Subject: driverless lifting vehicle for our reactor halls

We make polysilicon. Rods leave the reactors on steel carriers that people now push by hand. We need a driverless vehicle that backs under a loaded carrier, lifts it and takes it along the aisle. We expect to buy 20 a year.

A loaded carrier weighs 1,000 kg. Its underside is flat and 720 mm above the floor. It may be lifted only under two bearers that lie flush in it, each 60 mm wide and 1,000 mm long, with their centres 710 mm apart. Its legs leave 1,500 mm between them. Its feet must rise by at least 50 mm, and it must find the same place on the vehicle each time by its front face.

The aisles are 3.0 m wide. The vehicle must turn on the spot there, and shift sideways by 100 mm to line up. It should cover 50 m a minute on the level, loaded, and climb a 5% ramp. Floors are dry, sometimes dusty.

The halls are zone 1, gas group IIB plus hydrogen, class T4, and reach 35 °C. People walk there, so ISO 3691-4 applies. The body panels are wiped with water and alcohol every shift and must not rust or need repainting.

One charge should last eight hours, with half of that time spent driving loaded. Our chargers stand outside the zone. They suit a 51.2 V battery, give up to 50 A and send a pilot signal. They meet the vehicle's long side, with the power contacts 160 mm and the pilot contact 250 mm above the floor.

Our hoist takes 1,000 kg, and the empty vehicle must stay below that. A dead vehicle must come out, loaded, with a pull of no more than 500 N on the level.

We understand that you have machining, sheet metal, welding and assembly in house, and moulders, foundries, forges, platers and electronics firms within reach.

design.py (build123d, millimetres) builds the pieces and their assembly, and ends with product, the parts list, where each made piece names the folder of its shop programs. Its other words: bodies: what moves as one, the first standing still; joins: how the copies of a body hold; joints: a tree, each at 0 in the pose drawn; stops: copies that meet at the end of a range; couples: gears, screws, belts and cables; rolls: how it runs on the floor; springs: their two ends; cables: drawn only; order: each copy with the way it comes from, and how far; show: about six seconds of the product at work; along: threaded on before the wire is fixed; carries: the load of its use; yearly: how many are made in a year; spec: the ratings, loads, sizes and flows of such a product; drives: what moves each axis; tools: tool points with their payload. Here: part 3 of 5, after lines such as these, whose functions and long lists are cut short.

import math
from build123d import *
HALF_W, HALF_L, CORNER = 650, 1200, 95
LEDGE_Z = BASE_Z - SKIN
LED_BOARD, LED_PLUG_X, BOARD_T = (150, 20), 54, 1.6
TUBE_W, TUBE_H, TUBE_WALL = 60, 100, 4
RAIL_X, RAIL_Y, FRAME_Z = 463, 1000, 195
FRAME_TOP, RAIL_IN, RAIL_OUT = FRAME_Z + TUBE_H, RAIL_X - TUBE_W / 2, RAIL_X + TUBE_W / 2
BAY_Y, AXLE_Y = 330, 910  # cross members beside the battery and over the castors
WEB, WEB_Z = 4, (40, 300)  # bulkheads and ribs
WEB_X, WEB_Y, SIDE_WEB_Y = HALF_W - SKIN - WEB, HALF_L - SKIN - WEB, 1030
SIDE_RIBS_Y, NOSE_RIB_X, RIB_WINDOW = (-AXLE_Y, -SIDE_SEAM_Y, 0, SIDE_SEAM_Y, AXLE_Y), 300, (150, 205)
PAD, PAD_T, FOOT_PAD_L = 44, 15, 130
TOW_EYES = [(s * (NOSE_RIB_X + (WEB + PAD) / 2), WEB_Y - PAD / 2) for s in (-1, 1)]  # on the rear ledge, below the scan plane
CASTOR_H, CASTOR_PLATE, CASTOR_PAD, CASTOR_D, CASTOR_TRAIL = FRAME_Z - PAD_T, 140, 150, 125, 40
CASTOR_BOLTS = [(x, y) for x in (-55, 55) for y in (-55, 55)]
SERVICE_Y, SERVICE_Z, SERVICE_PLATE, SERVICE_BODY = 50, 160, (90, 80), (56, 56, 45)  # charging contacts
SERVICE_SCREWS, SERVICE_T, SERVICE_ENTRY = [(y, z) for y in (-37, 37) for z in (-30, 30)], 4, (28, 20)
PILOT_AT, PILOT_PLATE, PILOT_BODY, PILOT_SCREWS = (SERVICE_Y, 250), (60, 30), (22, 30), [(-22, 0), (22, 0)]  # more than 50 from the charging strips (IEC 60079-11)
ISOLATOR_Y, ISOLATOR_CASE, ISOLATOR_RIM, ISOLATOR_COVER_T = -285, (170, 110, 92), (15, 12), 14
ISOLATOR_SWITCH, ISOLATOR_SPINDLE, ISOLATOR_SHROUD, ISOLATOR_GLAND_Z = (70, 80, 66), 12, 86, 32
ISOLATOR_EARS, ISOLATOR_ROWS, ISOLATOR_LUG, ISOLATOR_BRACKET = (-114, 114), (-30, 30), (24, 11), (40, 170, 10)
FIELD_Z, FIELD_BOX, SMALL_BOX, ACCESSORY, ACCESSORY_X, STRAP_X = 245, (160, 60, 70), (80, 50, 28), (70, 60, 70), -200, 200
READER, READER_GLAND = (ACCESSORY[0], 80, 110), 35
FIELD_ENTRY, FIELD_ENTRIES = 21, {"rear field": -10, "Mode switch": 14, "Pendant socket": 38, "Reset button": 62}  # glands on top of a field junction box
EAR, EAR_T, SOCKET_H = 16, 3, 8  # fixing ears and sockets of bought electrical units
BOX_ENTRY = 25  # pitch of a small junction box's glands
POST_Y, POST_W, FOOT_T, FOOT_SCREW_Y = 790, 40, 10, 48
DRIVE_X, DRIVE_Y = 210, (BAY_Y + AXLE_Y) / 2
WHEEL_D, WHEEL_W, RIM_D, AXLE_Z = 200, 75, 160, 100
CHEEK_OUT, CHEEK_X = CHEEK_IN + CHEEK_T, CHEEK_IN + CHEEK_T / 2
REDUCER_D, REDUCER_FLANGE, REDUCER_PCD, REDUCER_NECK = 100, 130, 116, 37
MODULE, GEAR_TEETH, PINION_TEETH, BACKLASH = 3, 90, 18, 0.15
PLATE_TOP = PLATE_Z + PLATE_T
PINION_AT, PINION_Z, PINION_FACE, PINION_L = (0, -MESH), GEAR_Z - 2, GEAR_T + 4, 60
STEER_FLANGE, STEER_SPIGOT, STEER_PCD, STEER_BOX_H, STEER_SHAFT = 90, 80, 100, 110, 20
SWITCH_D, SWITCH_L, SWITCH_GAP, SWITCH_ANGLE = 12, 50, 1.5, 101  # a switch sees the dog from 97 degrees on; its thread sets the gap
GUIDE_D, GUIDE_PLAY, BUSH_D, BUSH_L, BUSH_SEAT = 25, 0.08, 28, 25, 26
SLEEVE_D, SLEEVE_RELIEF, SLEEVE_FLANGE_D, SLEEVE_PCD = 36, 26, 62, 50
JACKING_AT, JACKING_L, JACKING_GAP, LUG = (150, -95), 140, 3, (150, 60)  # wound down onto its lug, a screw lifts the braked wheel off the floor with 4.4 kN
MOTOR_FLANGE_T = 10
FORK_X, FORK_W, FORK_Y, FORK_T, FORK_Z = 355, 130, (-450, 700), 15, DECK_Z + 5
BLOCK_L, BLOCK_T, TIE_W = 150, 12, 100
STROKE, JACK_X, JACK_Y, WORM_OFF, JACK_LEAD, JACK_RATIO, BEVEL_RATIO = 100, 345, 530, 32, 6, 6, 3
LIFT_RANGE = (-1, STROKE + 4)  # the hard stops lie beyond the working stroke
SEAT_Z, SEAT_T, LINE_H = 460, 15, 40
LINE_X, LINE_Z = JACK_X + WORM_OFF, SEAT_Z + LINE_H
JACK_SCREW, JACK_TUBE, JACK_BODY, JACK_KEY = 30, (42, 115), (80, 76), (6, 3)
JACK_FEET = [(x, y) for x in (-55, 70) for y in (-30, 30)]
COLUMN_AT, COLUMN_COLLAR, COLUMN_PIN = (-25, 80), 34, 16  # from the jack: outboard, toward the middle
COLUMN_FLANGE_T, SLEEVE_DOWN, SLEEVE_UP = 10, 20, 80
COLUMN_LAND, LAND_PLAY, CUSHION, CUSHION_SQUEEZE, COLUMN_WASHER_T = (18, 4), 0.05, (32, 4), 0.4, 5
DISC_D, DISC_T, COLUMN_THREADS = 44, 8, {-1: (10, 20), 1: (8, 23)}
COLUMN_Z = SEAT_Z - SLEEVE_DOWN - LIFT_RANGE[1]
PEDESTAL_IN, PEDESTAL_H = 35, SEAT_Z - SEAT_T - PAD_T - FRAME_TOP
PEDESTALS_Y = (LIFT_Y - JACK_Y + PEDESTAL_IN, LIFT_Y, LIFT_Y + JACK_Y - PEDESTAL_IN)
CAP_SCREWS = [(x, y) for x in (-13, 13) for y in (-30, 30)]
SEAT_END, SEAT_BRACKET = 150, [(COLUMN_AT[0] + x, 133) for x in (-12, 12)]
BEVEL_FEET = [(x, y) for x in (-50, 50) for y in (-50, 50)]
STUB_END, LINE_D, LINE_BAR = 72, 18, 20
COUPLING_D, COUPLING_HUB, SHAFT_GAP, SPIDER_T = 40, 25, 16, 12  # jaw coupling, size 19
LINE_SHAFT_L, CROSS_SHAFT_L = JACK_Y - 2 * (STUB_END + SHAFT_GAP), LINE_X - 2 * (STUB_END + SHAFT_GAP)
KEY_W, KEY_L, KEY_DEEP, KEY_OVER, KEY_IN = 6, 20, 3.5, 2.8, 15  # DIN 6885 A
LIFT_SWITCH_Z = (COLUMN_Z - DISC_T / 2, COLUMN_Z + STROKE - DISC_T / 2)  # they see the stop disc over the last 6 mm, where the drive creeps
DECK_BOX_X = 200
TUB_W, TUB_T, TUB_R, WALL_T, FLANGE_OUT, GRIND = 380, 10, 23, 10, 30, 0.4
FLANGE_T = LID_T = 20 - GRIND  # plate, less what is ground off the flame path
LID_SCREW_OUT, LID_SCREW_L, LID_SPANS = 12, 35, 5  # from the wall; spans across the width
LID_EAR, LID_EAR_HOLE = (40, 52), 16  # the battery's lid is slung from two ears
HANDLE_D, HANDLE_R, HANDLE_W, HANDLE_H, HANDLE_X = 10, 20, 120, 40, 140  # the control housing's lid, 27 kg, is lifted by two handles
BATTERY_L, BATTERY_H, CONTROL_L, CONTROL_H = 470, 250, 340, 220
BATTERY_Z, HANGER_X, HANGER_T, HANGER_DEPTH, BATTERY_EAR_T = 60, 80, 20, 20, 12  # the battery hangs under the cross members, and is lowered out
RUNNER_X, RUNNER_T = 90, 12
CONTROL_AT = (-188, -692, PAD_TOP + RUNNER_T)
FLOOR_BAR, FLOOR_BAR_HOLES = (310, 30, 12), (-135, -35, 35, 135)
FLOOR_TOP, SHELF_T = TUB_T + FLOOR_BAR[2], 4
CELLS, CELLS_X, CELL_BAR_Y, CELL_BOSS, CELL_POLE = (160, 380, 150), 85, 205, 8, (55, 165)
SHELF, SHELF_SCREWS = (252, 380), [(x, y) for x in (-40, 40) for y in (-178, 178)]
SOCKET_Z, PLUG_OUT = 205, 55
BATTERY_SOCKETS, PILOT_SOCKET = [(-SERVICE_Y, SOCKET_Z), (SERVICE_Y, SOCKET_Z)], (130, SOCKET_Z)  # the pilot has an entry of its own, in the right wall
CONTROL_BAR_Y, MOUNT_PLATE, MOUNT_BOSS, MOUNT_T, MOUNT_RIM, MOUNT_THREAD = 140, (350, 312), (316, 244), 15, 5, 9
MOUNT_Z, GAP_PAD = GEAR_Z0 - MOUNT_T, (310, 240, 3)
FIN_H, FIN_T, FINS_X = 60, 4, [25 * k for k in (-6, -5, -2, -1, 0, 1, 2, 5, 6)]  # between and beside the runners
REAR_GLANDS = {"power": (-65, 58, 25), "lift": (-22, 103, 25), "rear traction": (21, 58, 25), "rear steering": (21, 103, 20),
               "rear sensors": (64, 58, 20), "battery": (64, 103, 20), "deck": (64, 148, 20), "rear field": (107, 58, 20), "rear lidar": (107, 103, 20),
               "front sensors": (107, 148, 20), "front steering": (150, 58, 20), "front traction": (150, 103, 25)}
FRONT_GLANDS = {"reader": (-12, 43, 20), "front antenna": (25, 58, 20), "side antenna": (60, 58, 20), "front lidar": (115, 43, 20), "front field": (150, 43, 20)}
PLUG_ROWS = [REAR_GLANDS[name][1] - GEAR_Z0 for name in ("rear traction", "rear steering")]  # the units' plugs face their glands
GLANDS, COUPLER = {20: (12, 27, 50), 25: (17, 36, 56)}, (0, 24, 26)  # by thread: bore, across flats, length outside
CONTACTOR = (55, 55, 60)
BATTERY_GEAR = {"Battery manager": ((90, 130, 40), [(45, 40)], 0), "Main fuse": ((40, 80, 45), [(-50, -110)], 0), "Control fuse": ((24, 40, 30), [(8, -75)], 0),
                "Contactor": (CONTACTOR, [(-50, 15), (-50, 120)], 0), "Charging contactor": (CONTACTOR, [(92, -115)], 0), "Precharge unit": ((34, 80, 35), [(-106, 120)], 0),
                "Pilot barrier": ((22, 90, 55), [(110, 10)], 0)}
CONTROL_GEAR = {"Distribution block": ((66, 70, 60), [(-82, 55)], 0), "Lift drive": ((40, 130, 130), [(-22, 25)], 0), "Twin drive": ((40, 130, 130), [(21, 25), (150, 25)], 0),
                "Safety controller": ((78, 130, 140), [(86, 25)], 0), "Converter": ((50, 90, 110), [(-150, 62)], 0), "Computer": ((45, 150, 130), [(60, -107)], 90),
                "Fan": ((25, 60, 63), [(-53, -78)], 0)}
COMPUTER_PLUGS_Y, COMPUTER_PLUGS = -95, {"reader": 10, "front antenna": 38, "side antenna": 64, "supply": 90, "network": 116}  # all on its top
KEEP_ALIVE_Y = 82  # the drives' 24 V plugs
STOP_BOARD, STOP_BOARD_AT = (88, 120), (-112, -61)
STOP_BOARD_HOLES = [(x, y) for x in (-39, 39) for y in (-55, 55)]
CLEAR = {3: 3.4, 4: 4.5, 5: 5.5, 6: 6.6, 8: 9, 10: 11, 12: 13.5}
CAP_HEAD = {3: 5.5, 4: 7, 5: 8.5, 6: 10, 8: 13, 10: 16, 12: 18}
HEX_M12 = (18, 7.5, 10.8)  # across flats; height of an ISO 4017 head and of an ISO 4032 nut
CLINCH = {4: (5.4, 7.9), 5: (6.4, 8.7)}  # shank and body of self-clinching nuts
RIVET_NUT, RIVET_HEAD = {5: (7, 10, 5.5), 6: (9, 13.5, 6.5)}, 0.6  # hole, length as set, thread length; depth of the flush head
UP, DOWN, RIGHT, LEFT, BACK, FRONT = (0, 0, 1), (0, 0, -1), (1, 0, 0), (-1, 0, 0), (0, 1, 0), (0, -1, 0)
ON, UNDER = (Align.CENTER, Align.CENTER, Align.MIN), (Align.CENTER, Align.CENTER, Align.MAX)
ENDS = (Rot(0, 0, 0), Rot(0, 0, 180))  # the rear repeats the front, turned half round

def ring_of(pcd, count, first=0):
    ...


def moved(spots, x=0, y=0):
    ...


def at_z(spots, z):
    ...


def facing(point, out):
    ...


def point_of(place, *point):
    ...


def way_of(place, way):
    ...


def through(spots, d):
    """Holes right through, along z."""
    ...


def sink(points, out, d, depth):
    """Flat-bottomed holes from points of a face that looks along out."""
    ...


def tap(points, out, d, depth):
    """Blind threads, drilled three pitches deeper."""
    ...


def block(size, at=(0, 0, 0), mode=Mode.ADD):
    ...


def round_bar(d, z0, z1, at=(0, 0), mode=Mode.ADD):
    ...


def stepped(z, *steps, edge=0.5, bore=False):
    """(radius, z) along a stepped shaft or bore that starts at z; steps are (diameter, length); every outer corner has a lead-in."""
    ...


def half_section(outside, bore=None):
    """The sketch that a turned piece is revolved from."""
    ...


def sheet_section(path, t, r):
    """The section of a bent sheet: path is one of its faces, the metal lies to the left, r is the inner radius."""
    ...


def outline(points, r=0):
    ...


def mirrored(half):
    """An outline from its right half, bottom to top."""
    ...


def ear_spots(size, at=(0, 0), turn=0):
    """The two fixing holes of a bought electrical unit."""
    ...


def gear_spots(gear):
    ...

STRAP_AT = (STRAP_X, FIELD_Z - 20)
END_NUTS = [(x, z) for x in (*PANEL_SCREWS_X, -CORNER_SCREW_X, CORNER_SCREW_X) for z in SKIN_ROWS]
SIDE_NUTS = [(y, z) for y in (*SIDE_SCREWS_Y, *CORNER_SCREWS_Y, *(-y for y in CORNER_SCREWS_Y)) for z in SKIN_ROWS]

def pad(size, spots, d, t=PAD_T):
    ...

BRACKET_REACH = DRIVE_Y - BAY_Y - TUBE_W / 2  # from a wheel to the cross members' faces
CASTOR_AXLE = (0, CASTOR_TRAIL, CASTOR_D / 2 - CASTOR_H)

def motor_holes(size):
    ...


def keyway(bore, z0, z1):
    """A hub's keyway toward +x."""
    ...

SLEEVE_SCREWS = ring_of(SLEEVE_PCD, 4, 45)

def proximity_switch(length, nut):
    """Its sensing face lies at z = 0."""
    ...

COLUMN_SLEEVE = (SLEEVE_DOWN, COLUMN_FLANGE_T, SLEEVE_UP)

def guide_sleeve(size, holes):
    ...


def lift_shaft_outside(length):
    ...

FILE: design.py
def lift_shaft(length):
    with BuildPart() as shaft:
        revolve(half_section(lift_shaft_outside(length)))
        with BuildSketch(Plane.YZ.offset(LINE_D / 2 - KEY_DEEP)):
            with Locations(*[(0, s * (length / 2 - KEY_IN)) for s in (-1, 1)]):
                SlotOverall(KEY_L, KEY_W, rotation=90)
        extrude(amount=KEY_W, mode=Mode.SUBTRACT)
    return shaft.part


def make_line_shaft():
    return lift_shaft(LINE_SHAFT_L)


def make_cross_shaft():
    return lift_shaft(CROSS_SHAFT_L)


PARALLEL_KEY_B = 6  # width
PARALLEL_KEY_H = 6  # height
PARALLEL_KEY_L = 20  # length over the round ends
PARALLEL_KEY_CHAMFER = 0.3  # chamfer of the long edges


def make_parallel_key_key():
    with BuildPart() as key:
        with BuildSketch():
            SlotOverall(PARALLEL_KEY_L, PARALLEL_KEY_B)
        extrude(amount=PARALLEL_KEY_H)
        chamfer(key.faces().sort_by(Axis.Z)[0].edges() + key.faces().sort_by(Axis.Z)[-1].edges(), PARALLEL_KEY_CHAMFER)
    return key.part


SET_SCREW_Z = KEY_IN + SHAFT_GAP / 2


def jaws(count):
    """The sketch of a coupling's jaws, 30 degrees wide."""
    with BuildSketch() as sketch:
        with PolarLocations(0, count, 30):
            Polygon((0, 0), *ring_of(2 * COUPLING_D, 12, -15)[:2], align=None)
        Circle(COUPLING_D / 2, mode=Mode.INTERSECT)
        Circle(12, mode=Mode.SUBTRACT)
    return sketch.sketch


def make_coupling_hub():
    face = SHAFT_GAP / 2
    with BuildPart() as hub:
        round_bar(COUPLING_D, face, face + COUPLING_HUB)
        extrude(Pos(0, 0, -SPIDER_T / 2) * jaws(3), face + SPIDER_T / 2, dir=UP)
        through([(0, 0)], LINE_D)
        keyway(LINE_D, face, face + COUPLING_HUB)
        sink([(COUPLING_D / 2, 0, SET_SCREW_Z)], RIGHT, 5, COUPLING_D / 2)
    return hub.part


def make_coupling_spider():
    with BuildPart() as spider:
        round_bar(COUPLING_D - 1, -SPIDER_T / 2, SPIDER_T / 2)
        extrude(jaws(6), SPIDER_T, both=True, mode=Mode.SUBTRACT)
        through([(0, 0)], LINE_D)
    return spider.part


SEAT_CAP = (RAIL_X - JACK_X, PEDESTAL_IN)


def make_jack_seat():
    out = RAIL_OUT - JACK_X
    with BuildPart() as seat:
        extrude(outline([(-68, -42), (out - 60, -42), (out, -20), (out, 90), (out - 60, 90), (60, 68), (11, 68), (11, SEAT_END), (-68, SEAT_END)], 8), SEAT_T / 2, both=True)
        through([(0, 0)], JACK_TUBE[0] + 1)
        through([COLUMN_AT], SLEEVE_D + 0.6)
        through(JACK_FEET, 8)
        through(moved(SLEEVE_SCREWS, *COLUMN_AT), 6)
        through(SEAT_BRACKET, 5)
        through(moved(CAP_SCREWS, *SEAT_CAP), CLEAR[8])
    return seat.part


DECK_BOX_SCREWS = ear_spots(SMALL_BOX[1::-1], (DECK_BOX_X, 0), 90)


def make_gearbox_plate():
    with BuildPart() as plate:
        extrude(outline(mirrored([(75, -65), (110, -35), (280, -35), (310, -65), (RAIL_OUT, -65), (RAIL_OUT, 65), (310, 65), (280, 35), (110, 35), (75, 65)]), 8), SEAT_T)
        through([spot for x in (-LINE_X, 0, LINE_X) for spot in moved(BEVEL_FEET, x)], 8)
        through(DECK_BOX_SCREWS, 4)
        through([spot for s in (-1, 1) for spot in moved(CAP_SCREWS, s * RAIL_X)], CLEAR[8])
    return plate.part


CUSHION_OVER = CUSHION[1] - CUSHION_SQUEEZE  # what a squeezed cushion stands off its block
COLUMN_L, COLUMN_RUN = FORK_Z + BLOCK_T + CUSHION_OVER - COLUMN_Z, SEAT_Z + SLEEVE_UP - LIFT_RANGE[0] - COLUMN_Z
COLUMN_OUTSIDE = stepped(0, (GUIDE_D - GUIDE_PLAY, COLUMN_RUN), (COLUMN_COLLAR, FORK_Z - CUSHION_OVER - COLUMN_Z - COLUMN_RUN),
                         (COLUMN_LAND[0] - LAND_PLAY, CUSHION_OVER + COLUMN_LAND[1]), (COLUMN_PIN, BLOCK_T - COLUMN_LAND[1] + CUSHION_OVER))


def make_column_guide():
    return guide_sleeve(COLUMN_SLEEVE, CLEAR[6])


def make_column_cushion():
    with BuildPart() as cushion:
        round_bar(CUSHION[0], 0, CUSHION[1])
        through([(0, 0)], COLUMN_LAND[0])
    return cushion.part


def make_column_washer():
    with BuildPart() as washer:
        round_bar(CUSHION[0], 0, COLUMN_WASHER_T)
        through([(0, 0)], CLEAR[8])
    return washer.part


def make_guide_column():
    with BuildPart() as column:
        revolve(half_section(COLUMN_OUTSIDE))
        tap([(0, 0, 0)], DOWN, *COLUMN_THREADS[-1])
        tap([(0, 0, COLUMN_L)], UP, *COLUMN_THREADS[1])
    return column.part


def make_stop_disc():
    with BuildPart() as disc:
        round_bar(DISC_D, 0, DISC_T)
        through([(0, 0)], CLEAR[10])
    return disc.part


SWITCH_BRACKET_T = 3
SWITCH_WALL_Y = SEAT_END + 2 * SWITCH_BRACKET_T + 1  # the bracket's outer face, from the jack
LIFT_SWITCH_Y = COLUMN_AT[1] + DISC_D / 2 + SWITCH_GAP
LIFT_SWITCH_L = 70


def make_switch_bracket():
    t = SWITCH_BRACKET_T
    with BuildPart() as bracket:
        extrude(Plane.YZ * sheet_section([(SWITCH_WALL_Y, LIFT_SWITCH_Z[0] - SEAT_Z - 16), (SWITCH_WALL_Y, t), (SEAT_BRACKET[0][1] - 10, t)], t, t), 22, both=True)
        through(moved(SEAT_BRACKET, -COLUMN_AT[0]), CLEAR[5])
        sink([(0, SWITCH_WALL_Y, z - SEAT_Z) for z in LIFT_SWITCH_Z], BACK, SWITCH_D, t)
    return bracket.part


def make_lift_switch():
    return proximity_switch(LIFT_SWITCH_L, SWITCH_WALL_Y - LIFT_SWITCH_Y)


# ================================================================ flameproof housings
def tub(length, height):
    x = TUB_W / 2
    with BuildPart() as shell:
        extrude(Plane.XZ * sheet_section([(-x, height), (-x, 0), (x, 0), (x, height)], TUB_T, TUB_R), length / 2, both=True)
    return shell.part


def end_wall(height, glands):
    with BuildPart() as wall:
        with BuildSketch() as sketch:
            with Locations((0, TUB_T)):
                Rectangle(TUB_W - 2 * TUB_T, height - TUB_T, align=(Align.CENTER, Align.MIN))
            fillet(sketch.vertices().group_by(Axis.Y)[0], TUB_R + 0.5)
        extrude(amount=WALL_T / 2, both=True)
        for x, z, thread in glands:
            through([(x, z)], thread)
    return wall.part

def lid_bolts(length, along):
    x, y = TUB_W / 2 + LID_SCREW_OUT, length / 2 + LID_SCREW_OUT
    return [(s * x, y * (2 * k / along - 1)) for s in (-1, 1) for k in range(along + 1)] + [(x * (2 * k / LID_SPANS - 1), s * y) for s in (-1, 1) for k in range(1, LID_SPANS)]


BATTERY_BOLTS, CONTROL_BOLTS = lid_bolts(BATTERY_L, 6), lid_bolts(CONTROL_L, 5)


def flange(length, bolts):
    with BuildPart() as frame:
        with BuildSketch():
            RectangleRounded(TUB_W + 2 * FLANGE_OUT, length + 2 * FLANGE_OUT, 12)
            RectangleRounded(TUB_W - 2 * TUB_T, length - 2 * WALL_T, 3, mode=Mode.SUBTRACT)
        extrude(amount=FLANGE_T)
        through(bolts, 12)
    return frame.part


def lid(length, bolts, ears=False):
    reach, width = length / 2 + FLANGE_OUT + LID_EAR[0], LID_EAR[1]
    with BuildPart() as cover:
        with BuildSketch():
            RectangleRounded(TUB_W + 2 * FLANGE_OUT, length + 2 * FLANGE_OUT, 12)
            if ears:
                SlotOverall(2 * reach, width, rotation=90)
                with Locations(*[(0, s * (reach - width / 2)) for s in (-1, 1)]):
                    Circle(LID_EAR_HOLE / 2, mode=Mode.SUBTRACT)
        extrude(amount=LID_T)
        through(bolts, CLEAR[12])
    return cover.part


def make_lid_handle():
    x = HANDLE_W / 2
    with BuildPart() as handle:
        with BuildLine(Plane.XZ) as path:
            FilletPolyline((-x, 0), (-x, HANDLE_H), (x, HANDLE_H), (x, 0), radius=HANDLE_R)
        with BuildSketch():
            with Locations((-x, 0)):
                Circle(HANDLE_D / 2)
        sweep(path=path.line)
    return handle.part


def make_battery_tub():
    return tub(BATTERY_L, BATTERY_H)


def make_battery_wall():
    return end_wall(BATTERY_H, [(x, z, 25) for x, z in BATTERY_SOCKETS])


def make_battery_service_wall():
    return end_wall(BATTERY_H, [(x, z, 25) for x, z in (*BATTERY_SOCKETS, PILOT_SOCKET)])


def make_battery_flange():
    return flange(BATTERY_L, BATTERY_BOLTS)


BATTERY_EAR_Z, BATTERY_EAR_L = CASTOR_H - BATTERY_EAR_T - BATTERY_Z, BAY_Y + PAD / 2 - TUB_W / 2


def make_battery_hanger():
    """A rib round the tub; it stiffens the floor, and carries an ear on each arm."""
    x, reach = TUB_W / 2, BAY_Y - PAD / 2
    with BuildPart() as rib:
        extrude(outline(mirrored([(x + HANGER_DEPTH, -HANGER_DEPTH), (reach, BATTERY_EAR_Z - 15), (reach, BATTERY_EAR_Z), (x, BATTERY_EAR_Z), (x, 8), (x - 8, 0)])), HANGER_T / 2, both=True)
    return rib.part


def make_battery_ear():
    return pad((BATTERY_EAR_L, PAD), [((BATTERY_EAR_L - PAD) / 2, 0)], CLEAR[12], BATTERY_EAR_T)


def make_battery_lid():
    return lid(BATTERY_L, BATTERY_BOLTS, ears=True)


def make_control_tub():
    return tub(CONTROL_L, CONTROL_H)


def make_control_rear_wall():
    return end_wall(CONTROL_H, REAR_GLANDS.values())


def make_control_front_wall():
    return end_wall(CONTROL_H, FRONT_GLANDS.values())


def make_control_flange():
    return flange(CONTROL_L, CONTROL_BOLTS)


def make_control_lid():
    return lid(CONTROL_L, CONTROL_BOLTS)


RUNNER_HOLES = [(0, s * (AXLE_Y - BAY_Y) / 2) for s in (-1, 1)]


def make_control_runner():
    return pad((PAD, AXLE_Y - BAY_Y + PAD), RUNNER_HOLES, CLEAR[12], RUNNER_T)


def make_floor_bar():
    return pad(FLOOR_BAR[:2], [(x, 0) for x in FLOOR_BAR_HOLES], 6, FLOOR_BAR[2])


def make_cooling_fin():
    with BuildPart() as fin:
        extrude(outline(mirrored([(CONTROL_L / 2 - 20, -FIN_H), (CONTROL_L / 2, 20 - FIN_H), (CONTROL_L / 2, 0)])), FIN_T / 2, both=True)
    return fin.part


MOUNT_SCREWS = [(x, s * CONTROL_BAR_Y) for x in FLOOR_BAR_HOLES for s in (-1, 1)]


def make_mounting_plate():
    """Its rim is screwed to the floor bars, and presses its underside onto the gap pad."""
    with BuildPart() as plate:
        add(pad(MOUNT_PLATE, MOUNT_SCREWS, CLEAR[6], MOUNT_T))
        with BuildSketch():
            Rectangle(*MOUNT_PLATE)
            Rectangle(*MOUNT_BOSS, mode=Mode.SUBTRACT)
        extrude(amount=MOUNT_T - MOUNT_RIM, mode=Mode.SUBTRACT)
        tap(at_z(gear_spots(CONTROL_GEAR), MOUNT_T), UP, 4, MOUNT_THREAD)
        tap(at_z(moved(STOP_BOARD_HOLES, *STOP_BOARD_AT), MOUNT_T), UP, 3, MOUNT_THREAD)
    return plate.part


def make_gap_pad():
    with BuildPart() as sheet:
        block(GAP_PAD)
    return sheet.part


def make_battery_shelf():
    with BuildPart() as plate:
        add(pad(SHELF, SHELF_SCREWS, CLEAR[6], SHELF_T))
        through(gear_spots(BATTERY_GEAR), 4)
    return plate.part


def make_stop_board():
    with BuildPart() as board:
        block((*STOP_BOARD, BOARD_T))
        through(STOP_BOARD_HOLES, 3.2)
    return board.part


HEXAGON_STANDOFF_MALE_M = 3  # both threads, major diameter
HEXAGON_STANDOFF_MALE_PITCH = 0.5  # thread pitch
HEXAGON_STANDOFF_MALE_L = 10  # length of the hexagon, the height that it gives
HEXAGON_STANDOFF_MALE_STUD = 6  # stud length
HEXAGON_STANDOFF_MALE_AF = 5.5  # width across flats
HEXAGON_STANDOFF_MALE_DEPTH = 6  # female thread depth


def make_hexagon_standoff_male_standoff():
    up, down = (Align.CENTER, Align.CENTER, Align.MIN), (Align.CENTER, Align.CENTER, Align.MAX)
    with BuildPart() as standoff:
        Cylinder(0.59 * HEXAGON_STANDOFF_MALE_AF, HEXAGON_STANDOFF_MALE_L, align=up)
        chamfer(standoff.edges().filter_by(GeomType.CIRCLE), 0.08 * HEXAGON_STANDOFF_MALE_AF)  # turned ends, which cut the hexagon's corners
        with BuildSketch():
            RegularPolygon(HEXAGON_STANDOFF_MALE_AF / 2, 6, major_radius=False, rotation=30)
        extrude(amount=HEXAGON_STANDOFF_MALE_L, mode=Mode.INTERSECT)
        with Locations((0, 0, HEXAGON_STANDOFF_MALE_L)):
            Cylinder(HEXAGON_STANDOFF_MALE_M / 2, HEXAGON_STANDOFF_MALE_DEPTH, align=down, mode=Mode.SUBTRACT)  # female thread, at its major diameter
        Cylinder(HEXAGON_STANDOFF_MALE_M / 2 - 0.65 * HEXAGON_STANDOFF_MALE_PITCH, 1.5 * HEXAGON_STANDOFF_MALE_PITCH, align=down)  # undercut
        with Locations((0, 0, -1.5 * HEXAGON_STANDOFF_MALE_PITCH)):
            Cylinder(HEXAGON_STANDOFF_MALE_M / 2, HEXAGON_STANDOFF_MALE_STUD - 1.5 * HEXAGON_STANDOFF_MALE_PITCH, align=down)  # stud
        chamfer(standoff.edges().group_by(Axis.Z)[0], 0.6 * HEXAGON_STANDOFF_MALE_PITCH)
    return standoff.part


CELL_FEET = [(x - CELLS_X, s * CELL_BAR_Y) for x in FLOOR_BAR_HOLES[2:] for s in (-1, 1)]
CELL_BOSSES = [(x - CELLS_X, y) for x, y in SHELF_SCREWS if x > 0]


def make_cell_module():
    with BuildPart() as module:
        block(CELLS)
        block((CELLS[0], 2 * CELL_BAR_Y + 24, 6))
        for k in range(1, 8):  # eight prismatic cells
            block((CELLS[0], 1, 3), (0, (k - 4) * 42, CELLS[2] - 3), Mode.SUBTRACT)
        for spot in CELL_BOSSES:
            round_bar(18, CELLS[2], CELLS[2] + CELL_BOSS, spot)
        for s in (-1, 1):
            block((24, 24, 40), (CELL_POLE[0], s * CELL_POLE[1], CELLS[2]))  # covered terminals
        sink(at_z(CELL_BOSSES, CELLS[2] + CELL_BOSS), UP, 6, 14)
        through(CELL_FEET, CLEAR[6])
    return module.part


def eared_box(size, top=(), back=(), glands=(), fins=0):
    """A bought electrical unit with a fixing ear at each end of its y. top, back: shrouded plug sockets (two coordinates, width, length) on those faces;
    glands: (point, out, bore); fins: depth of the cooling grooves in its flanks."""
    sockets = [(Plane.XY.offset(size[2]), SOCKET_H, socket) for socket in top]
    sockets += [(Plane((0, size[1] / 2, 0), x_dir=LEFT, z_dir=BACK), EAR_T, (-x, z, w, h)) for x, z, w, h in back]  # low, to leave the ear's screw free
    with BuildPart() as unit:
        block(size)
        fillet(unit.edges().filter_by(Axis.Z), 3)
        block((20, size[1] + 2 * EAR, EAR_T))
        through(ear_spots(size), CLEAR[4])
        if fins:
            with Locations(*[(s * size[0] / 2, y, 0) for s in (-1, 1) for y in range(15 - size[1] // 2, size[1] // 2 - 10, 10)]):
                Box(2 * fins, 5, size[2], align=ON, mode=Mode.SUBTRACT)
        for plane, height, (u, v, width, length) in sockets:
            with BuildSketch(plane):
                with Locations((u, v)):
                    Rectangle(width + 4, length + 4)
                    Rectangle(width, length, mode=Mode.SUBTRACT)
            extrude(amount=height)
        for at, out, bore in glands:
            with BuildSketch(Plane(at, z_dir=out)):
                RegularPolygon(bore / 2 + 3, 6, major_radius=False)
                Circle(bore / 2, mode=Mode.SUBTRACT)
            extrude(amount=SOCKET_H)
    return unit.part


def make_battery_manager():
    return eared_box(BATTERY_GEAR["Battery manager"][0], top=[(0, 20, 60, 8), (30, 0, 8, 8)], fins=3)


def make_main_fuse():
    return eared_box(BATTERY_GEAR["Main fuse"][0])


def make_control_fuse():
    return eared_box(BATTERY_GEAR["Control fuse"][0])


def make_contactor():
    return eared_box(CONTACTOR, top=[(0, 0, 14, 8)])


def make_precharge_unit():
    return eared_box(BATTERY_GEAR["Precharge unit"][0], top=[(0, 0, 8, 8)], fins=3)


def make_pilot_barrier():
    """Its safe and its intrinsically safe plug lie 60 apart."""
    return eared_box(BATTERY_GEAR["Pilot barrier"][0], top=[(0, y, 8, 8) for y in (-30, 30)])


def make_fan():
    size = CONTROL_GEAR["Fan"][0]
    with BuildPart() as fan:
        add(eared_box(size))
        with BuildSketch(Plane.YZ):  # the air's way, between hub and struts
            with Locations((0, size[2] - size[1] / 2)):
                Circle(size[1] / 2 - 2)
                Circle(13, mode=Mode.SUBTRACT)
                for turn in (45, 135):
                    Rectangle(size[1], 3, rotation=turn, mode=Mode.SUBTRACT)
        extrude(amount=size[0], both=True, mode=Mode.SUBTRACT)
    return fan.part


def make_distribution_block():
    return eared_box(CONTROL_GEAR["Distribution block"][0], top=[(-18, 0, 22, 62)], back=[(17, PLUG_ROWS[0], 20, 24)])


def servo_drive(name):
    """Its cold plate is its underside; bus, signal and 24 V plugs on top, the motors' plugs behind."""
    return eared_box(CONTROL_GEAR[name][0], top=[(0, 23, 12, 46), (0, -35, 8, 30), (0, KEEP_ALIVE_Y - CONTROL_GEAR[name][1][0][1], 14, 8)], back=[(0, z, 18, 30) for z in PLUG_ROWS[name == "Lift drive":]])


def make_lift_drive():
    return servo_drive("Lift drive")


def make_twin_drive():
    return servo_drive("Twin drive")


def make_safety_controller():
    return eared_box(CONTROL_GEAR["Safety controller"][0], top=[(0, 55, 12, 12), (5, -27, 54, 72)], back=[(x, 75, 16, 112) for x in (-22, 21)])


def make_converter():
    return eared_box(CONTROL_GEAR["Converter"][0], top=[(0, 29, 10, 26), (-7, -32, 10, 12), (9, 4, 8, 8)], fins=4)


def make_computer():
    size, [(x, y)], _ = CONTROL_GEAR["Computer"]
    return eared_box(size, top=[(COMPUTER_PLUGS_Y - y, x - at, 14, 16) for at in COMPUTER_PLUGS.values()])


def make_small_junction_box():
    w, t = SMALL_BOX[1:]
    sides = [((s * w / 2, k * BOX_ENTRY, t / 2), (s, 0, 0), 6 if k else 10) for s in (-1, 1) for k in (-1, 0, 1)]
    return eared_box((w, SMALL_BOX[0], t), glands=sides + [((0, k * BOX_ENTRY, t), UP, 10) for k in (0, 1)])


def make_field_junction_box():
    length, depth, height = FIELD_BOX
    front = [((-23, y, depth), UP, 6) for y in (-60, -40, -20, 40, 60)]
    top = [((height / 2, y, 50), RIGHT, 6) for y in (-35, 35)] + [((height / 2, y, FIELD_ENTRY), RIGHT, bore) for y, bore in zip(FIELD_ENTRIES.values(), (12, 6, 12, 6))]
    return eared_box((height, length, depth), glands=front + top + [((20, length / 2, 45), BACK, 6)])


def make_floor_reader():
    with BuildPart() as reader:
        add(eared_box((READER[2], READER[0], READER[1]), glands=[((READER[2] / 2, 0, READER_GLAND), RIGHT, 12)]))
        sink([(-READER[2] / 2, 0, READER[1] / 2)], LEFT, 50, 5)  # its cemented window looks at the floor
    return reader.part


def make_sounder():
    with BuildPart() as sounder:
        add(eared_box((ACCESSORY[2], ACCESSORY[0], ACCESSORY[1])))
        with Locations((0, 0, ACCESSORY[1])):
            Cone(6, 28, 25, align=UNDER, mode=Mode.SUBTRACT)  # horn
    return sounder.part


def make_earthing_strap():
    with BuildPart() as strap:
        extrude(Plane.YZ * sheet_section([(-60, 0), (0, 0), (0, STRAP_AT[1] + 14)], 4, 30), 15, both=True)  # its end trails on the floor
        sink([(0, -4, STRAP_AT[1])], FRONT, CLEAR[4], 4)
    return strap.part


def contact_plate(size, screws):
    with BuildPart() as plate:
        with BuildSketch():
            RectangleRounded(*size, 4)
        extrude(amount=SERVICE_T)
        through(screws, CLEAR[4])
    return plate.part


def make_charging_socket():
    depth = SERVICE_BODY[2]
    with BuildPart() as socket:
        add(contact_plate(SERVICE_PLATE, SERVICE_SCREWS))
        with BuildSketch():
            RectangleRounded(*SERVICE_BODY[:2], 4)
        extrude(amount=-depth)
        round_bar(SERVICE_ENTRY[0], -depth - SERVICE_ENTRY[1], -depth)  # potted cable entry
        for s in (-1, 1):
            block((44, 14, 6), (0, s * 14, SERVICE_T - 6), Mode.SUBTRACT)  # contact strips lie sunk
    return socket.part


def make_pilot_contact():
    with BuildPart() as contact:
        add(contact_plate(PILOT_PLATE, PILOT_SCREWS))
        round_bar(PILOT_BODY[0], -PILOT_BODY[1], 0)
        sink([(0, -5, SERVICE_T), (0, 5, SERVICE_T)], UP, 6, 3)  # its two pads lie sunk
    return contact.part


ISOLATOR_X = RAIL_OUT + ISOLATOR_BRACKET[2]
ISOLATOR_SCREWS = [(y, z) for y in ISOLATOR_EARS for z in ISOLATOR_ROWS]
ISOLATOR_FLANGE = [side + 2 * ISOLATOR_RIM[0] for side in ISOLATOR_CASE[:2]]
ISOLATOR_GLAND = (ISOLATOR_CASE[0] / 2, 0, ISOLATOR_GLAND_Z)
ISOLATOR_FACE, ISOLATOR_OUT = ISOLATOR_CASE[2] + ISOLATOR_COVER_T, HALF_W - ISOLATOR_X


def make_isolator():
    length, width, depth = ISOLATOR_CASE
    with BuildPart() as case:
        with BuildSketch():
            RectangleRounded(length, width, 15)
        extrude(amount=depth)
        with BuildSketch(Plane.XY.offset(depth)):
            RectangleRounded(*ISOLATOR_FLANGE, 15)
        extrude(amount=-ISOLATOR_RIM[1])
        with BuildSketch():
            with Locations(*[(0, z) for z in ISOLATOR_ROWS]):
                SlotCenterToCenter(2 * ISOLATOR_EARS[1], ISOLATOR_LUG[0])
        extrude(amount=ISOLATOR_LUG[1])
        with BuildSketch(Plane.XY.offset(WALL_T)):
            RectangleRounded(length - 2 * WALL_T, width - 2 * WALL_T, 5)
        extrude(amount=depth, mode=Mode.SUBTRACT)
        through(ISOLATOR_SCREWS, CLEAR[8])
        sink([ISOLATOR_GLAND], RIGHT, 25, WALL_T)
    return case.part


def make_isolator_cover():
    x, y = (side / 2 - 9 for side in ISOLATOR_FLANGE)
    with BuildPart() as cover:
        with BuildSketch(Plane.XY.offset(ISOLATOR_CASE[2])):
            RectangleRounded(*ISOLATOR_FLANGE, 15)
        extrude(amount=ISOLATOR_COVER_T)
        round_bar(ISOLATOR_SHROUD, ISOLATOR_FACE, ISOLATOR_OUT)
        sink([(0, 0, ISOLATOR_OUT)], UP, ISOLATOR_SHROUD - 6, ISOLATOR_OUT - ISOLATOR_FACE)
        round_bar(30, ISOLATOR_FACE - 26, ISOLATOR_FACE)  # the spindle's flame path
        through([(0, 0)], ISOLATOR_SPINDLE + 0.08)
        for spot in [(k * (x - 4), s * (y - 2)) for k in (-1, 0, 1) for s in (-1, 1)] + [(-x, 0), (x, 0)]:  # heads of the cover's screws
            round_bar(CAP_HEAD[8], ISOLATOR_FACE, ISOLATOR_FACE + 8, spot)
    return cover.part


def make_isolator_switch():
    with BuildPart() as switch:
        block(ISOLATOR_SWITCH, (0, 0, WALL_T))
        sink([(0, 0, WALL_T + ISOLATOR_SWITCH[2])], UP, ISOLATOR_SPINDLE, 15)
    return switch.part


def make_isolator_handle():
    with BuildPart() as handle:
        round_bar(ISOLATOR_SPINDLE, WALL_T + ISOLATOR_SWITCH[2] - 15, ISOLATOR_FACE)
        round_bar(40, ISOLATOR_FACE, ISOLATOR_FACE + 10)
        with BuildSketch(Plane.XY.offset(ISOLATOR_OUT - 3)):
            SlotOverall(64, 14, rotation=90)
        extrude(amount=ISOLATOR_FACE + 5 - ISOLATOR_OUT)
    return handle.part


def gland(thread, bore, flats, length):
    with BuildPart() as body:
        revolve(half_section(stepped(-WALL_T, (thread, WALL_T + 9), (flats - 1, length - 9), edge=1)))
        for z in (0, length / 2, length - 9) if bore else (0,):  # entry, nut of the compound chamber, back nut
            with BuildSketch(Plane.XY.offset(z)):
                RegularPolygon(flats / 2, 6, major_radius=False)
            extrude(amount=7)
        if bore:
            through([(0, 0)], bore)
    return body.part


def make_antenna_coupler():
    return gland(20, *COUPLER)


def make_gland_m20():
    return gland(20, *GLANDS[20])


def make_gland_m25():
    return gland(25, *GLANDS[25])


def make_battery_socket():
    with BuildPart() as socket:
        with BuildSketch():
            RegularPolygon(18, 6, major_radius=False)
        extrude(amount=8)
        revolve(half_section(stepped(-WALL_T, (25, WALL_T + 1), (30, 23), edge=1)))
    return socket.part


def make_battery_plug():
    with BuildPart() as plug:
        revolve(half_section(stepped(10, (40, 22), (28, PLUG_OUT - 32), edge=1.5)))
        sink([(0, 0, 10)], DOWN, 30, 14)
    return plug.part


# ================================================================ standard fasteners
def make_screw(kind, d, length):
    tip = [(d / 2 - 0.12 * min(d, 5), -length), (d / 2, 0.12 * min(d, 5) - length)]
    head = {"ISO4762": [(d / 2, 0), (CAP_HEAD[d] / 2, 0), (CAP_HEAD[d] / 2, 0.9 * d), (CAP_HEAD[d] / 2 - 0.1 * d, d)],
            "ISO7380": [(d / 2, 0), (0.95 * d, 0), (0.95 * d, 0.08 * d), (0.85 * d, 0.24 * d), (0.62 * d, 0.44 * d), (0.38 * d, 0.55 * d)],
            "ISO10642": [(d / 2, -0.62 * d), (1.12 * d, 0)],
            "ISO4026": [(d / 2, 0)]}[kind]
    if kind == "ISO7380" and d > 5:
        head = [(min(r, 0.875 * d), z) for r, z in head]
    with BuildPart() as screw:
        revolve(half_section(tip + head))
        with BuildSketch(Plane.XY.offset(head[-1][1])):
            RegularPolygon({"ISO4762": 0.4, "ISO4026": 0.25}.get(kind, 0.3) * d, 6, major_radius=False)
        extrude(amount=-(0.55 if kind == "ISO4762" else 0.35) * d, mode=Mode.SUBTRACT)
    return screw.part


def make_hex_screw(length):
    with BuildPart() as screw:  # ISO 4017 M12
        revolve(half_section([(5.4, -length), (6, 0.6 - length), (6, 0)]))
        with BuildSketch():
            RegularPolygon(HEX_M12[0] / 2, 6, major_radius=False)
        extrude(amount=HEX_M12[1])
    return screw.part


def make_lock_nut():
    with BuildPart() as nut:  # ISO 4032 M12
        with BuildSketch():
            RegularPolygon(HEX_M12[0] / 2, 6, major_radius=False)
            Circle(6, mode=Mode.SUBTRACT)
        extrude(amount=HEX_M12[2])
    return nut.part


def make_rivet_nut(d):
    hole, length, thread = RIVET_NUT[d]
    with BuildPart() as nut:  # at its set length, without the collar that folds behind the wall
        revolve(half_section([(hole / 2 - 0.4, -length), (hole / 2, 0.4 - length), (hole / 2, -RIVET_HEAD), (hole / 2 + RIVET_HEAD, 0)]))
        through([(0, 0)], d)
        sink([(0, 0, 0)], UP, d + 0.6, length - thread)
    return nut.part


def make_clinch_nut(d):
    with BuildPart() as nut:
        round_bar(CLINCH[d][0], -0.9, 0)
        round_bar(CLINCH[d][1], 0, 2)
        through([(0, 0)], d)
    return nut.part


# ================================================================ where every copy sits, on which body, and in which order it goes in
PLACES, BODIES, FASTENERS = {}, {"chassis": []}, {}
JOINS, JOINTS, STOPS, COUPLES, DRIVES, SPRINGS, WHEELS = [], [], [], [], [], [], []
SCREW_KINDS = {"Cap screw": "ISO4762", "Button screw": "ISO7380", "Countersunk screw": "ISO10642", "Set screw": "ISO4026"}


class Bench:
    """An assembly with its own origin and its steps."""

    def __init__(self, origin=Location(), body="chassis"):
        self.origin, self.body, self.steps = origin, body, []

    def copy(self, piece, place, body=None):
        PLACES.setdefault(piece, []).append(self.origin * place)
        name = f"{piece}-{len(PLACES[piece])}"
        BODIES.setdefault(body or self.body, []).append(name)
        return name

    def step(self, names, way, travel, **more):
        self.steps.append({"put": names, "from": self.way(way), "travel": travel, **more})
        return names

    def put(self, piece, place=Location(), way=UP, travel=100, body=None):
        return self.step([self.copy(piece, place, body)], way, travel)[0]

    def each(self, piece, places, way=UP, travel=100, body=None):
        return self.step([self.copy(piece, place, body) for place in places], way, travel)

    def unit(self, parts, way=UP, travel=100):
        """The parts of one bought unit: (piece, place) or (piece, place, body)."""
        return self.step([self.copy(*part) for part in parts], way, travel)

    def screw(self, kind, d, length, points, out, body=None):
        piece = f"{kind} M{d}x{length}"
        FASTENERS[piece] = {"bought": f"{SCREW_KINDS[kind]} M{d}x{length}", "finish": "stainless steel"}
        return self.each(piece, [facing(p, out) for p in points], out, length + 5, body)

    def clinch(self, d, sheet, points, out):
        FASTENERS[f"Clinch nut M{d}"] = {"bought": f"CLINCH M{d}", "material": "hardened stainless steel A286", "finish": "stainless steel"}  # the grade for stainless sheet
        join("press", sheet, *self.each(f"Clinch nut M{d}", [facing(p, out) for p in points], out, 10))

    def rivet(self, d, wall, points, out):
        """Rivet nuts, set after painting."""
        join("crimp", wall, *self.each(f"Rivet nut M{d}", [facing(p, out) for p in points], out, 20))

    def take(self, name, bench, way=UP, travel=100, path=None):
        """Fits what was built on another bench."""
        self.steps.append({"group": name, "steps": bench.steps})
        if path:
            self.steps.append({"put": ["@" + name], "path": [self.way(move) for move in path]})
        else:
            self.step(["@" + name], way, travel)

    def point(self, *point):
        return point_of(self.origin, *point)

    def way(self, way):
        return way_of(self.origin, way)

    def joint(self, name, kind, on, moves, at, axis, **more):
        JOINTS.append({"name": name, "type": kind, "on": on, "moves": moves, "at": self.point(*at), "axis": self.way(axis), **more})


def join(kind, first, *others):
    JOINS.extend([other, first, kind] for other in others)


def geared(follows, drive, ratio, follower, driver, **more):
    COUPLES.append({"follows": follows, "drive": drive, "ratio": ratio, "between": [follower, driver], **more})


def on_spots(spots, z):
    return [Pos(x, y, z) for x, y in spots]


def fit_motor(bench, name, size, place, rotor_body):
    """A servo motor on its gearbox, whose input is keyed to its shaft; gives its stator and rotor."""
    parts = ["case", "stator", "encoder"] + ["brake"] * size[7]
    out = way_of(place, DOWN)
    copies = bench.unit([(f"{name} {part}", place) for part in parts] + [(f"{name} rotor", place, rotor_body)], out, size[5] + 10)
    bench.screw("Cap screw", size[3], 20, [point_of(place, *spot, -MOTOR_FLANGE_T) for spot in motor_holes(size)], out)
    return [copies[1], copies[-1]]


def fit_sleeve(bench, piece, bush, size, place):
    """A guide sleeve with a bush pressed into each end, down to its shoulder."""
    b, (down, _, up) = Bench(bench.origin * place, bench.body), size
    sleeve = b.put(piece)
    join("press", sleeve, b.put(bush, Pos(0, 0, BUSH_SEAT - BUSH_L - down), DOWN, 30), b.put(bush, Pos(0, 0, up - BUSH_SEAT), UP, 30))
    bench.take(f"{sleeve} with bushes", b, UP, down + 10)
    return sleeve


def fit_gear(bench, gear, z, screw):
    for name, (size, places, turn) in gear.items():
        for at in places:
            bench.put(name, Pos(*at, z) * Rot(0, 0, turn), UP, 300)
    bench.screw("Button screw", 4, screw, at_z(gear_spots(gear), z + EAR_T), UP)


# ---------------------------------------------------------------- chassis: MIG fillet welds; castor pads, post pads, pedestal caps and spring seats are faced after welding, then it is painted
def weld_chassis():
    b, mid, webs = Bench(), FRAME_Z + TUBE_H / 2, []
    rails = {1: b.put("Main rail", Pos(RAIL_X, 0, mid))}
    bays = {end: b.put("Bay cross member", Pos(0, end * BAY_Y, mid), LEFT) for end in (-1, 1)}
    axles = {end: b.put("End cross member", turn * Pos(0, -AXLE_Y, mid), LEFT) for end, turn in zip((-1, 1), ENDS)}
    rails[-1] = b.put("Main rail", Pos(-RAIL_X, 0, mid), LEFT)
    for rail in rails.values():
        join("weld", rail, *bays.values(), *axles.values())
    for end, turn in zip((-1, 1), ENDS):
        for member, side in ((axles[end], 0), (bays[end], 180)):
            join("weld", member, b.put("Spring bracket", turn * Pos(DRIVE_X, -DRIVE_Y) * Rot(0, 0, side) * Pos(0, -BRACKET_REACH, FRAME_Z), UP, 120))
        join("weld", bays[end], *b.each("Housing pad", [Pos(s * HANGER_X, end * BAY_Y, CASTOR_H) for s in (-1, 1)], DOWN))
    for member, y in ((bays[-1], -BAY_Y), (axles[-1], -AXLE_Y)):
        join("weld", member, *b.each("Housing pad", [Pos(CONTROL_AT[0] + s * RUNNER_X, y, FRAME_TOP) for s in (-1, 1)]))
    join("weld", rails[1], *b.each("Isolator bracket", [Pos(RAIL_OUT, ISOLATOR_Y + y, FRAME_Z) * Plane.YZ.location for y in ISOLATOR_EARS], RIGHT))
    for hand, turn in zip((1, -1), ENDS):
        rail = rails[hand]
        for end in (-1, 1):
            castor_pad = b.put("Castor pad", Pos(hand * RAIL_X, end * AXLE_Y, CASTOR_H), DOWN)
            join("weld", castor_pad, rail, axles[end])
        join("weld", rail, b.put("Jacking lug", turn * Pos(RAIL_OUT - 8 - LUG[0] / 2, JACKING_AT[1] - DRIVE_Y, FRAME_Z - PAD_T), DOWN))
        join("weld", rail, *b.each("Post pad", [Pos(hand * RAIL_X, s * POST_Y, FRAME_TOP) for s in (-1, 1)]))
        for y in PEDESTALS_Y:
            join("weld", b.put("Pedestal", Pos(hand * RAIL_X, y, FRAME_TOP) * turn), rail, b.put("Pedestal cap", Pos(hand * RAIL_X, y, FRAME_TOP + PEDESTAL_H)))
        ribs = b.each("Side rib", [turn * Pos(RAIL_OUT, y) * Plane.XZ.location for y in SIDE_RIBS_Y], (hand, 0, 0))
        join("weld", rail, *ribs)
        place = turn * Plane.YZ.offset(WEB_X).location
        webs.append((b.put("Side bulkhead", place, (hand, 0, 0)), place, SIDE_NUTS))
        join("weld", webs[-1][0], *ribs)
    for end, turn in zip((-1, 1), ENDS):
        ribs = b.each("Nose rib", [turn * Pos(s * NOSE_RIB_X, -AXLE_Y - TUBE_W / 2) * Rot(0, 0, -90) * Plane.XZ.location for s in (-1, 1)], (0, end, 0))
        join("weld", axles[end], *ribs)
        place = turn * Plane.XZ.offset(WEB_Y).location
        webs.append((b.put("End bulkhead", place, (0, end, 0)), place, END_NUTS))
        join("weld", webs[-1][0], *ribs)
    for rib, tow_pad in zip(ribs[::-1], b.each("Housing pad", on_spots(TOW_EYES, LEDGE_Z - PAD_T))):
        join("weld", tow_pad, rib, webs[-1][0])
    for web, place, spots in webs:
        b.rivet(6, web, [point_of(place, *spot, WEB) for spot in spots], way_of(place, UP))
    return b


def fit_castors(line):
    for k, (x, y) in enumerate([(a * RAIL_X, b * AXLE_Y) for b in (-1, 1) for a in (1, -1)], 1):
        b, fork, wheel = Bench(Pos(x, y, CASTOR_H)), f"castor fork {k}", f"castor wheel {k}"
        axle = Pos(*CASTOR_AXLE) * Rot(0, 90, 0)
        copies = b.unit([("Castor plate", Pos()), ("Castor fork", Pos(), fork), ("Castor wheels", axle, wheel), *[("Castor tread", axle * Pos(0, 0, s * 29), wheel) for s in (-1, 1)]], DOWN)
        b.screw("Cap screw", 12, 25, at_z(CASTOR_BOLTS, -10), DOWN)
        b.joint(f"castor swivel {k}", "hinge", "chassis", fork, (0, 0, -16), UP)
        b.joint(wheel, "hinge", fork, wheel, CASTOR_AXLE, RIGHT)
        WHEELS.append([wheel, *copies[3:]])
        line.steps += b.steps


# ---------------------------------------------------------------- a steered drive wheel on its springs
DRIVE_PLACES = {tag: turn * Pos(DRIVE_X, -DRIVE_Y) for tag, turn in zip(("front", "rear"), ENDS)}
ON_AXLE = Pos(0, 0, AXLE_Z) * Plane.YZ.location
TRACTION_MOTOR_PLACE = ON_AXLE * Pos(0, 0, -CHEEK_OUT - REDUCER_NECK)
STEER_MOTOR_PLACE = Pos(*PINION_AT, PLATE_TOP + STEER_BOX_H) * Rot(0, 180, 0)


def mesh_turn(angle):
    """How a pinion at this angle round the steering gear is turned, so that a tooth stands in a gap."""
    return angle + 180 - 180 / PINION_TEETH + angle % (360 / GEAR_TEETH) * GEAR_TEETH / PINION_TEETH
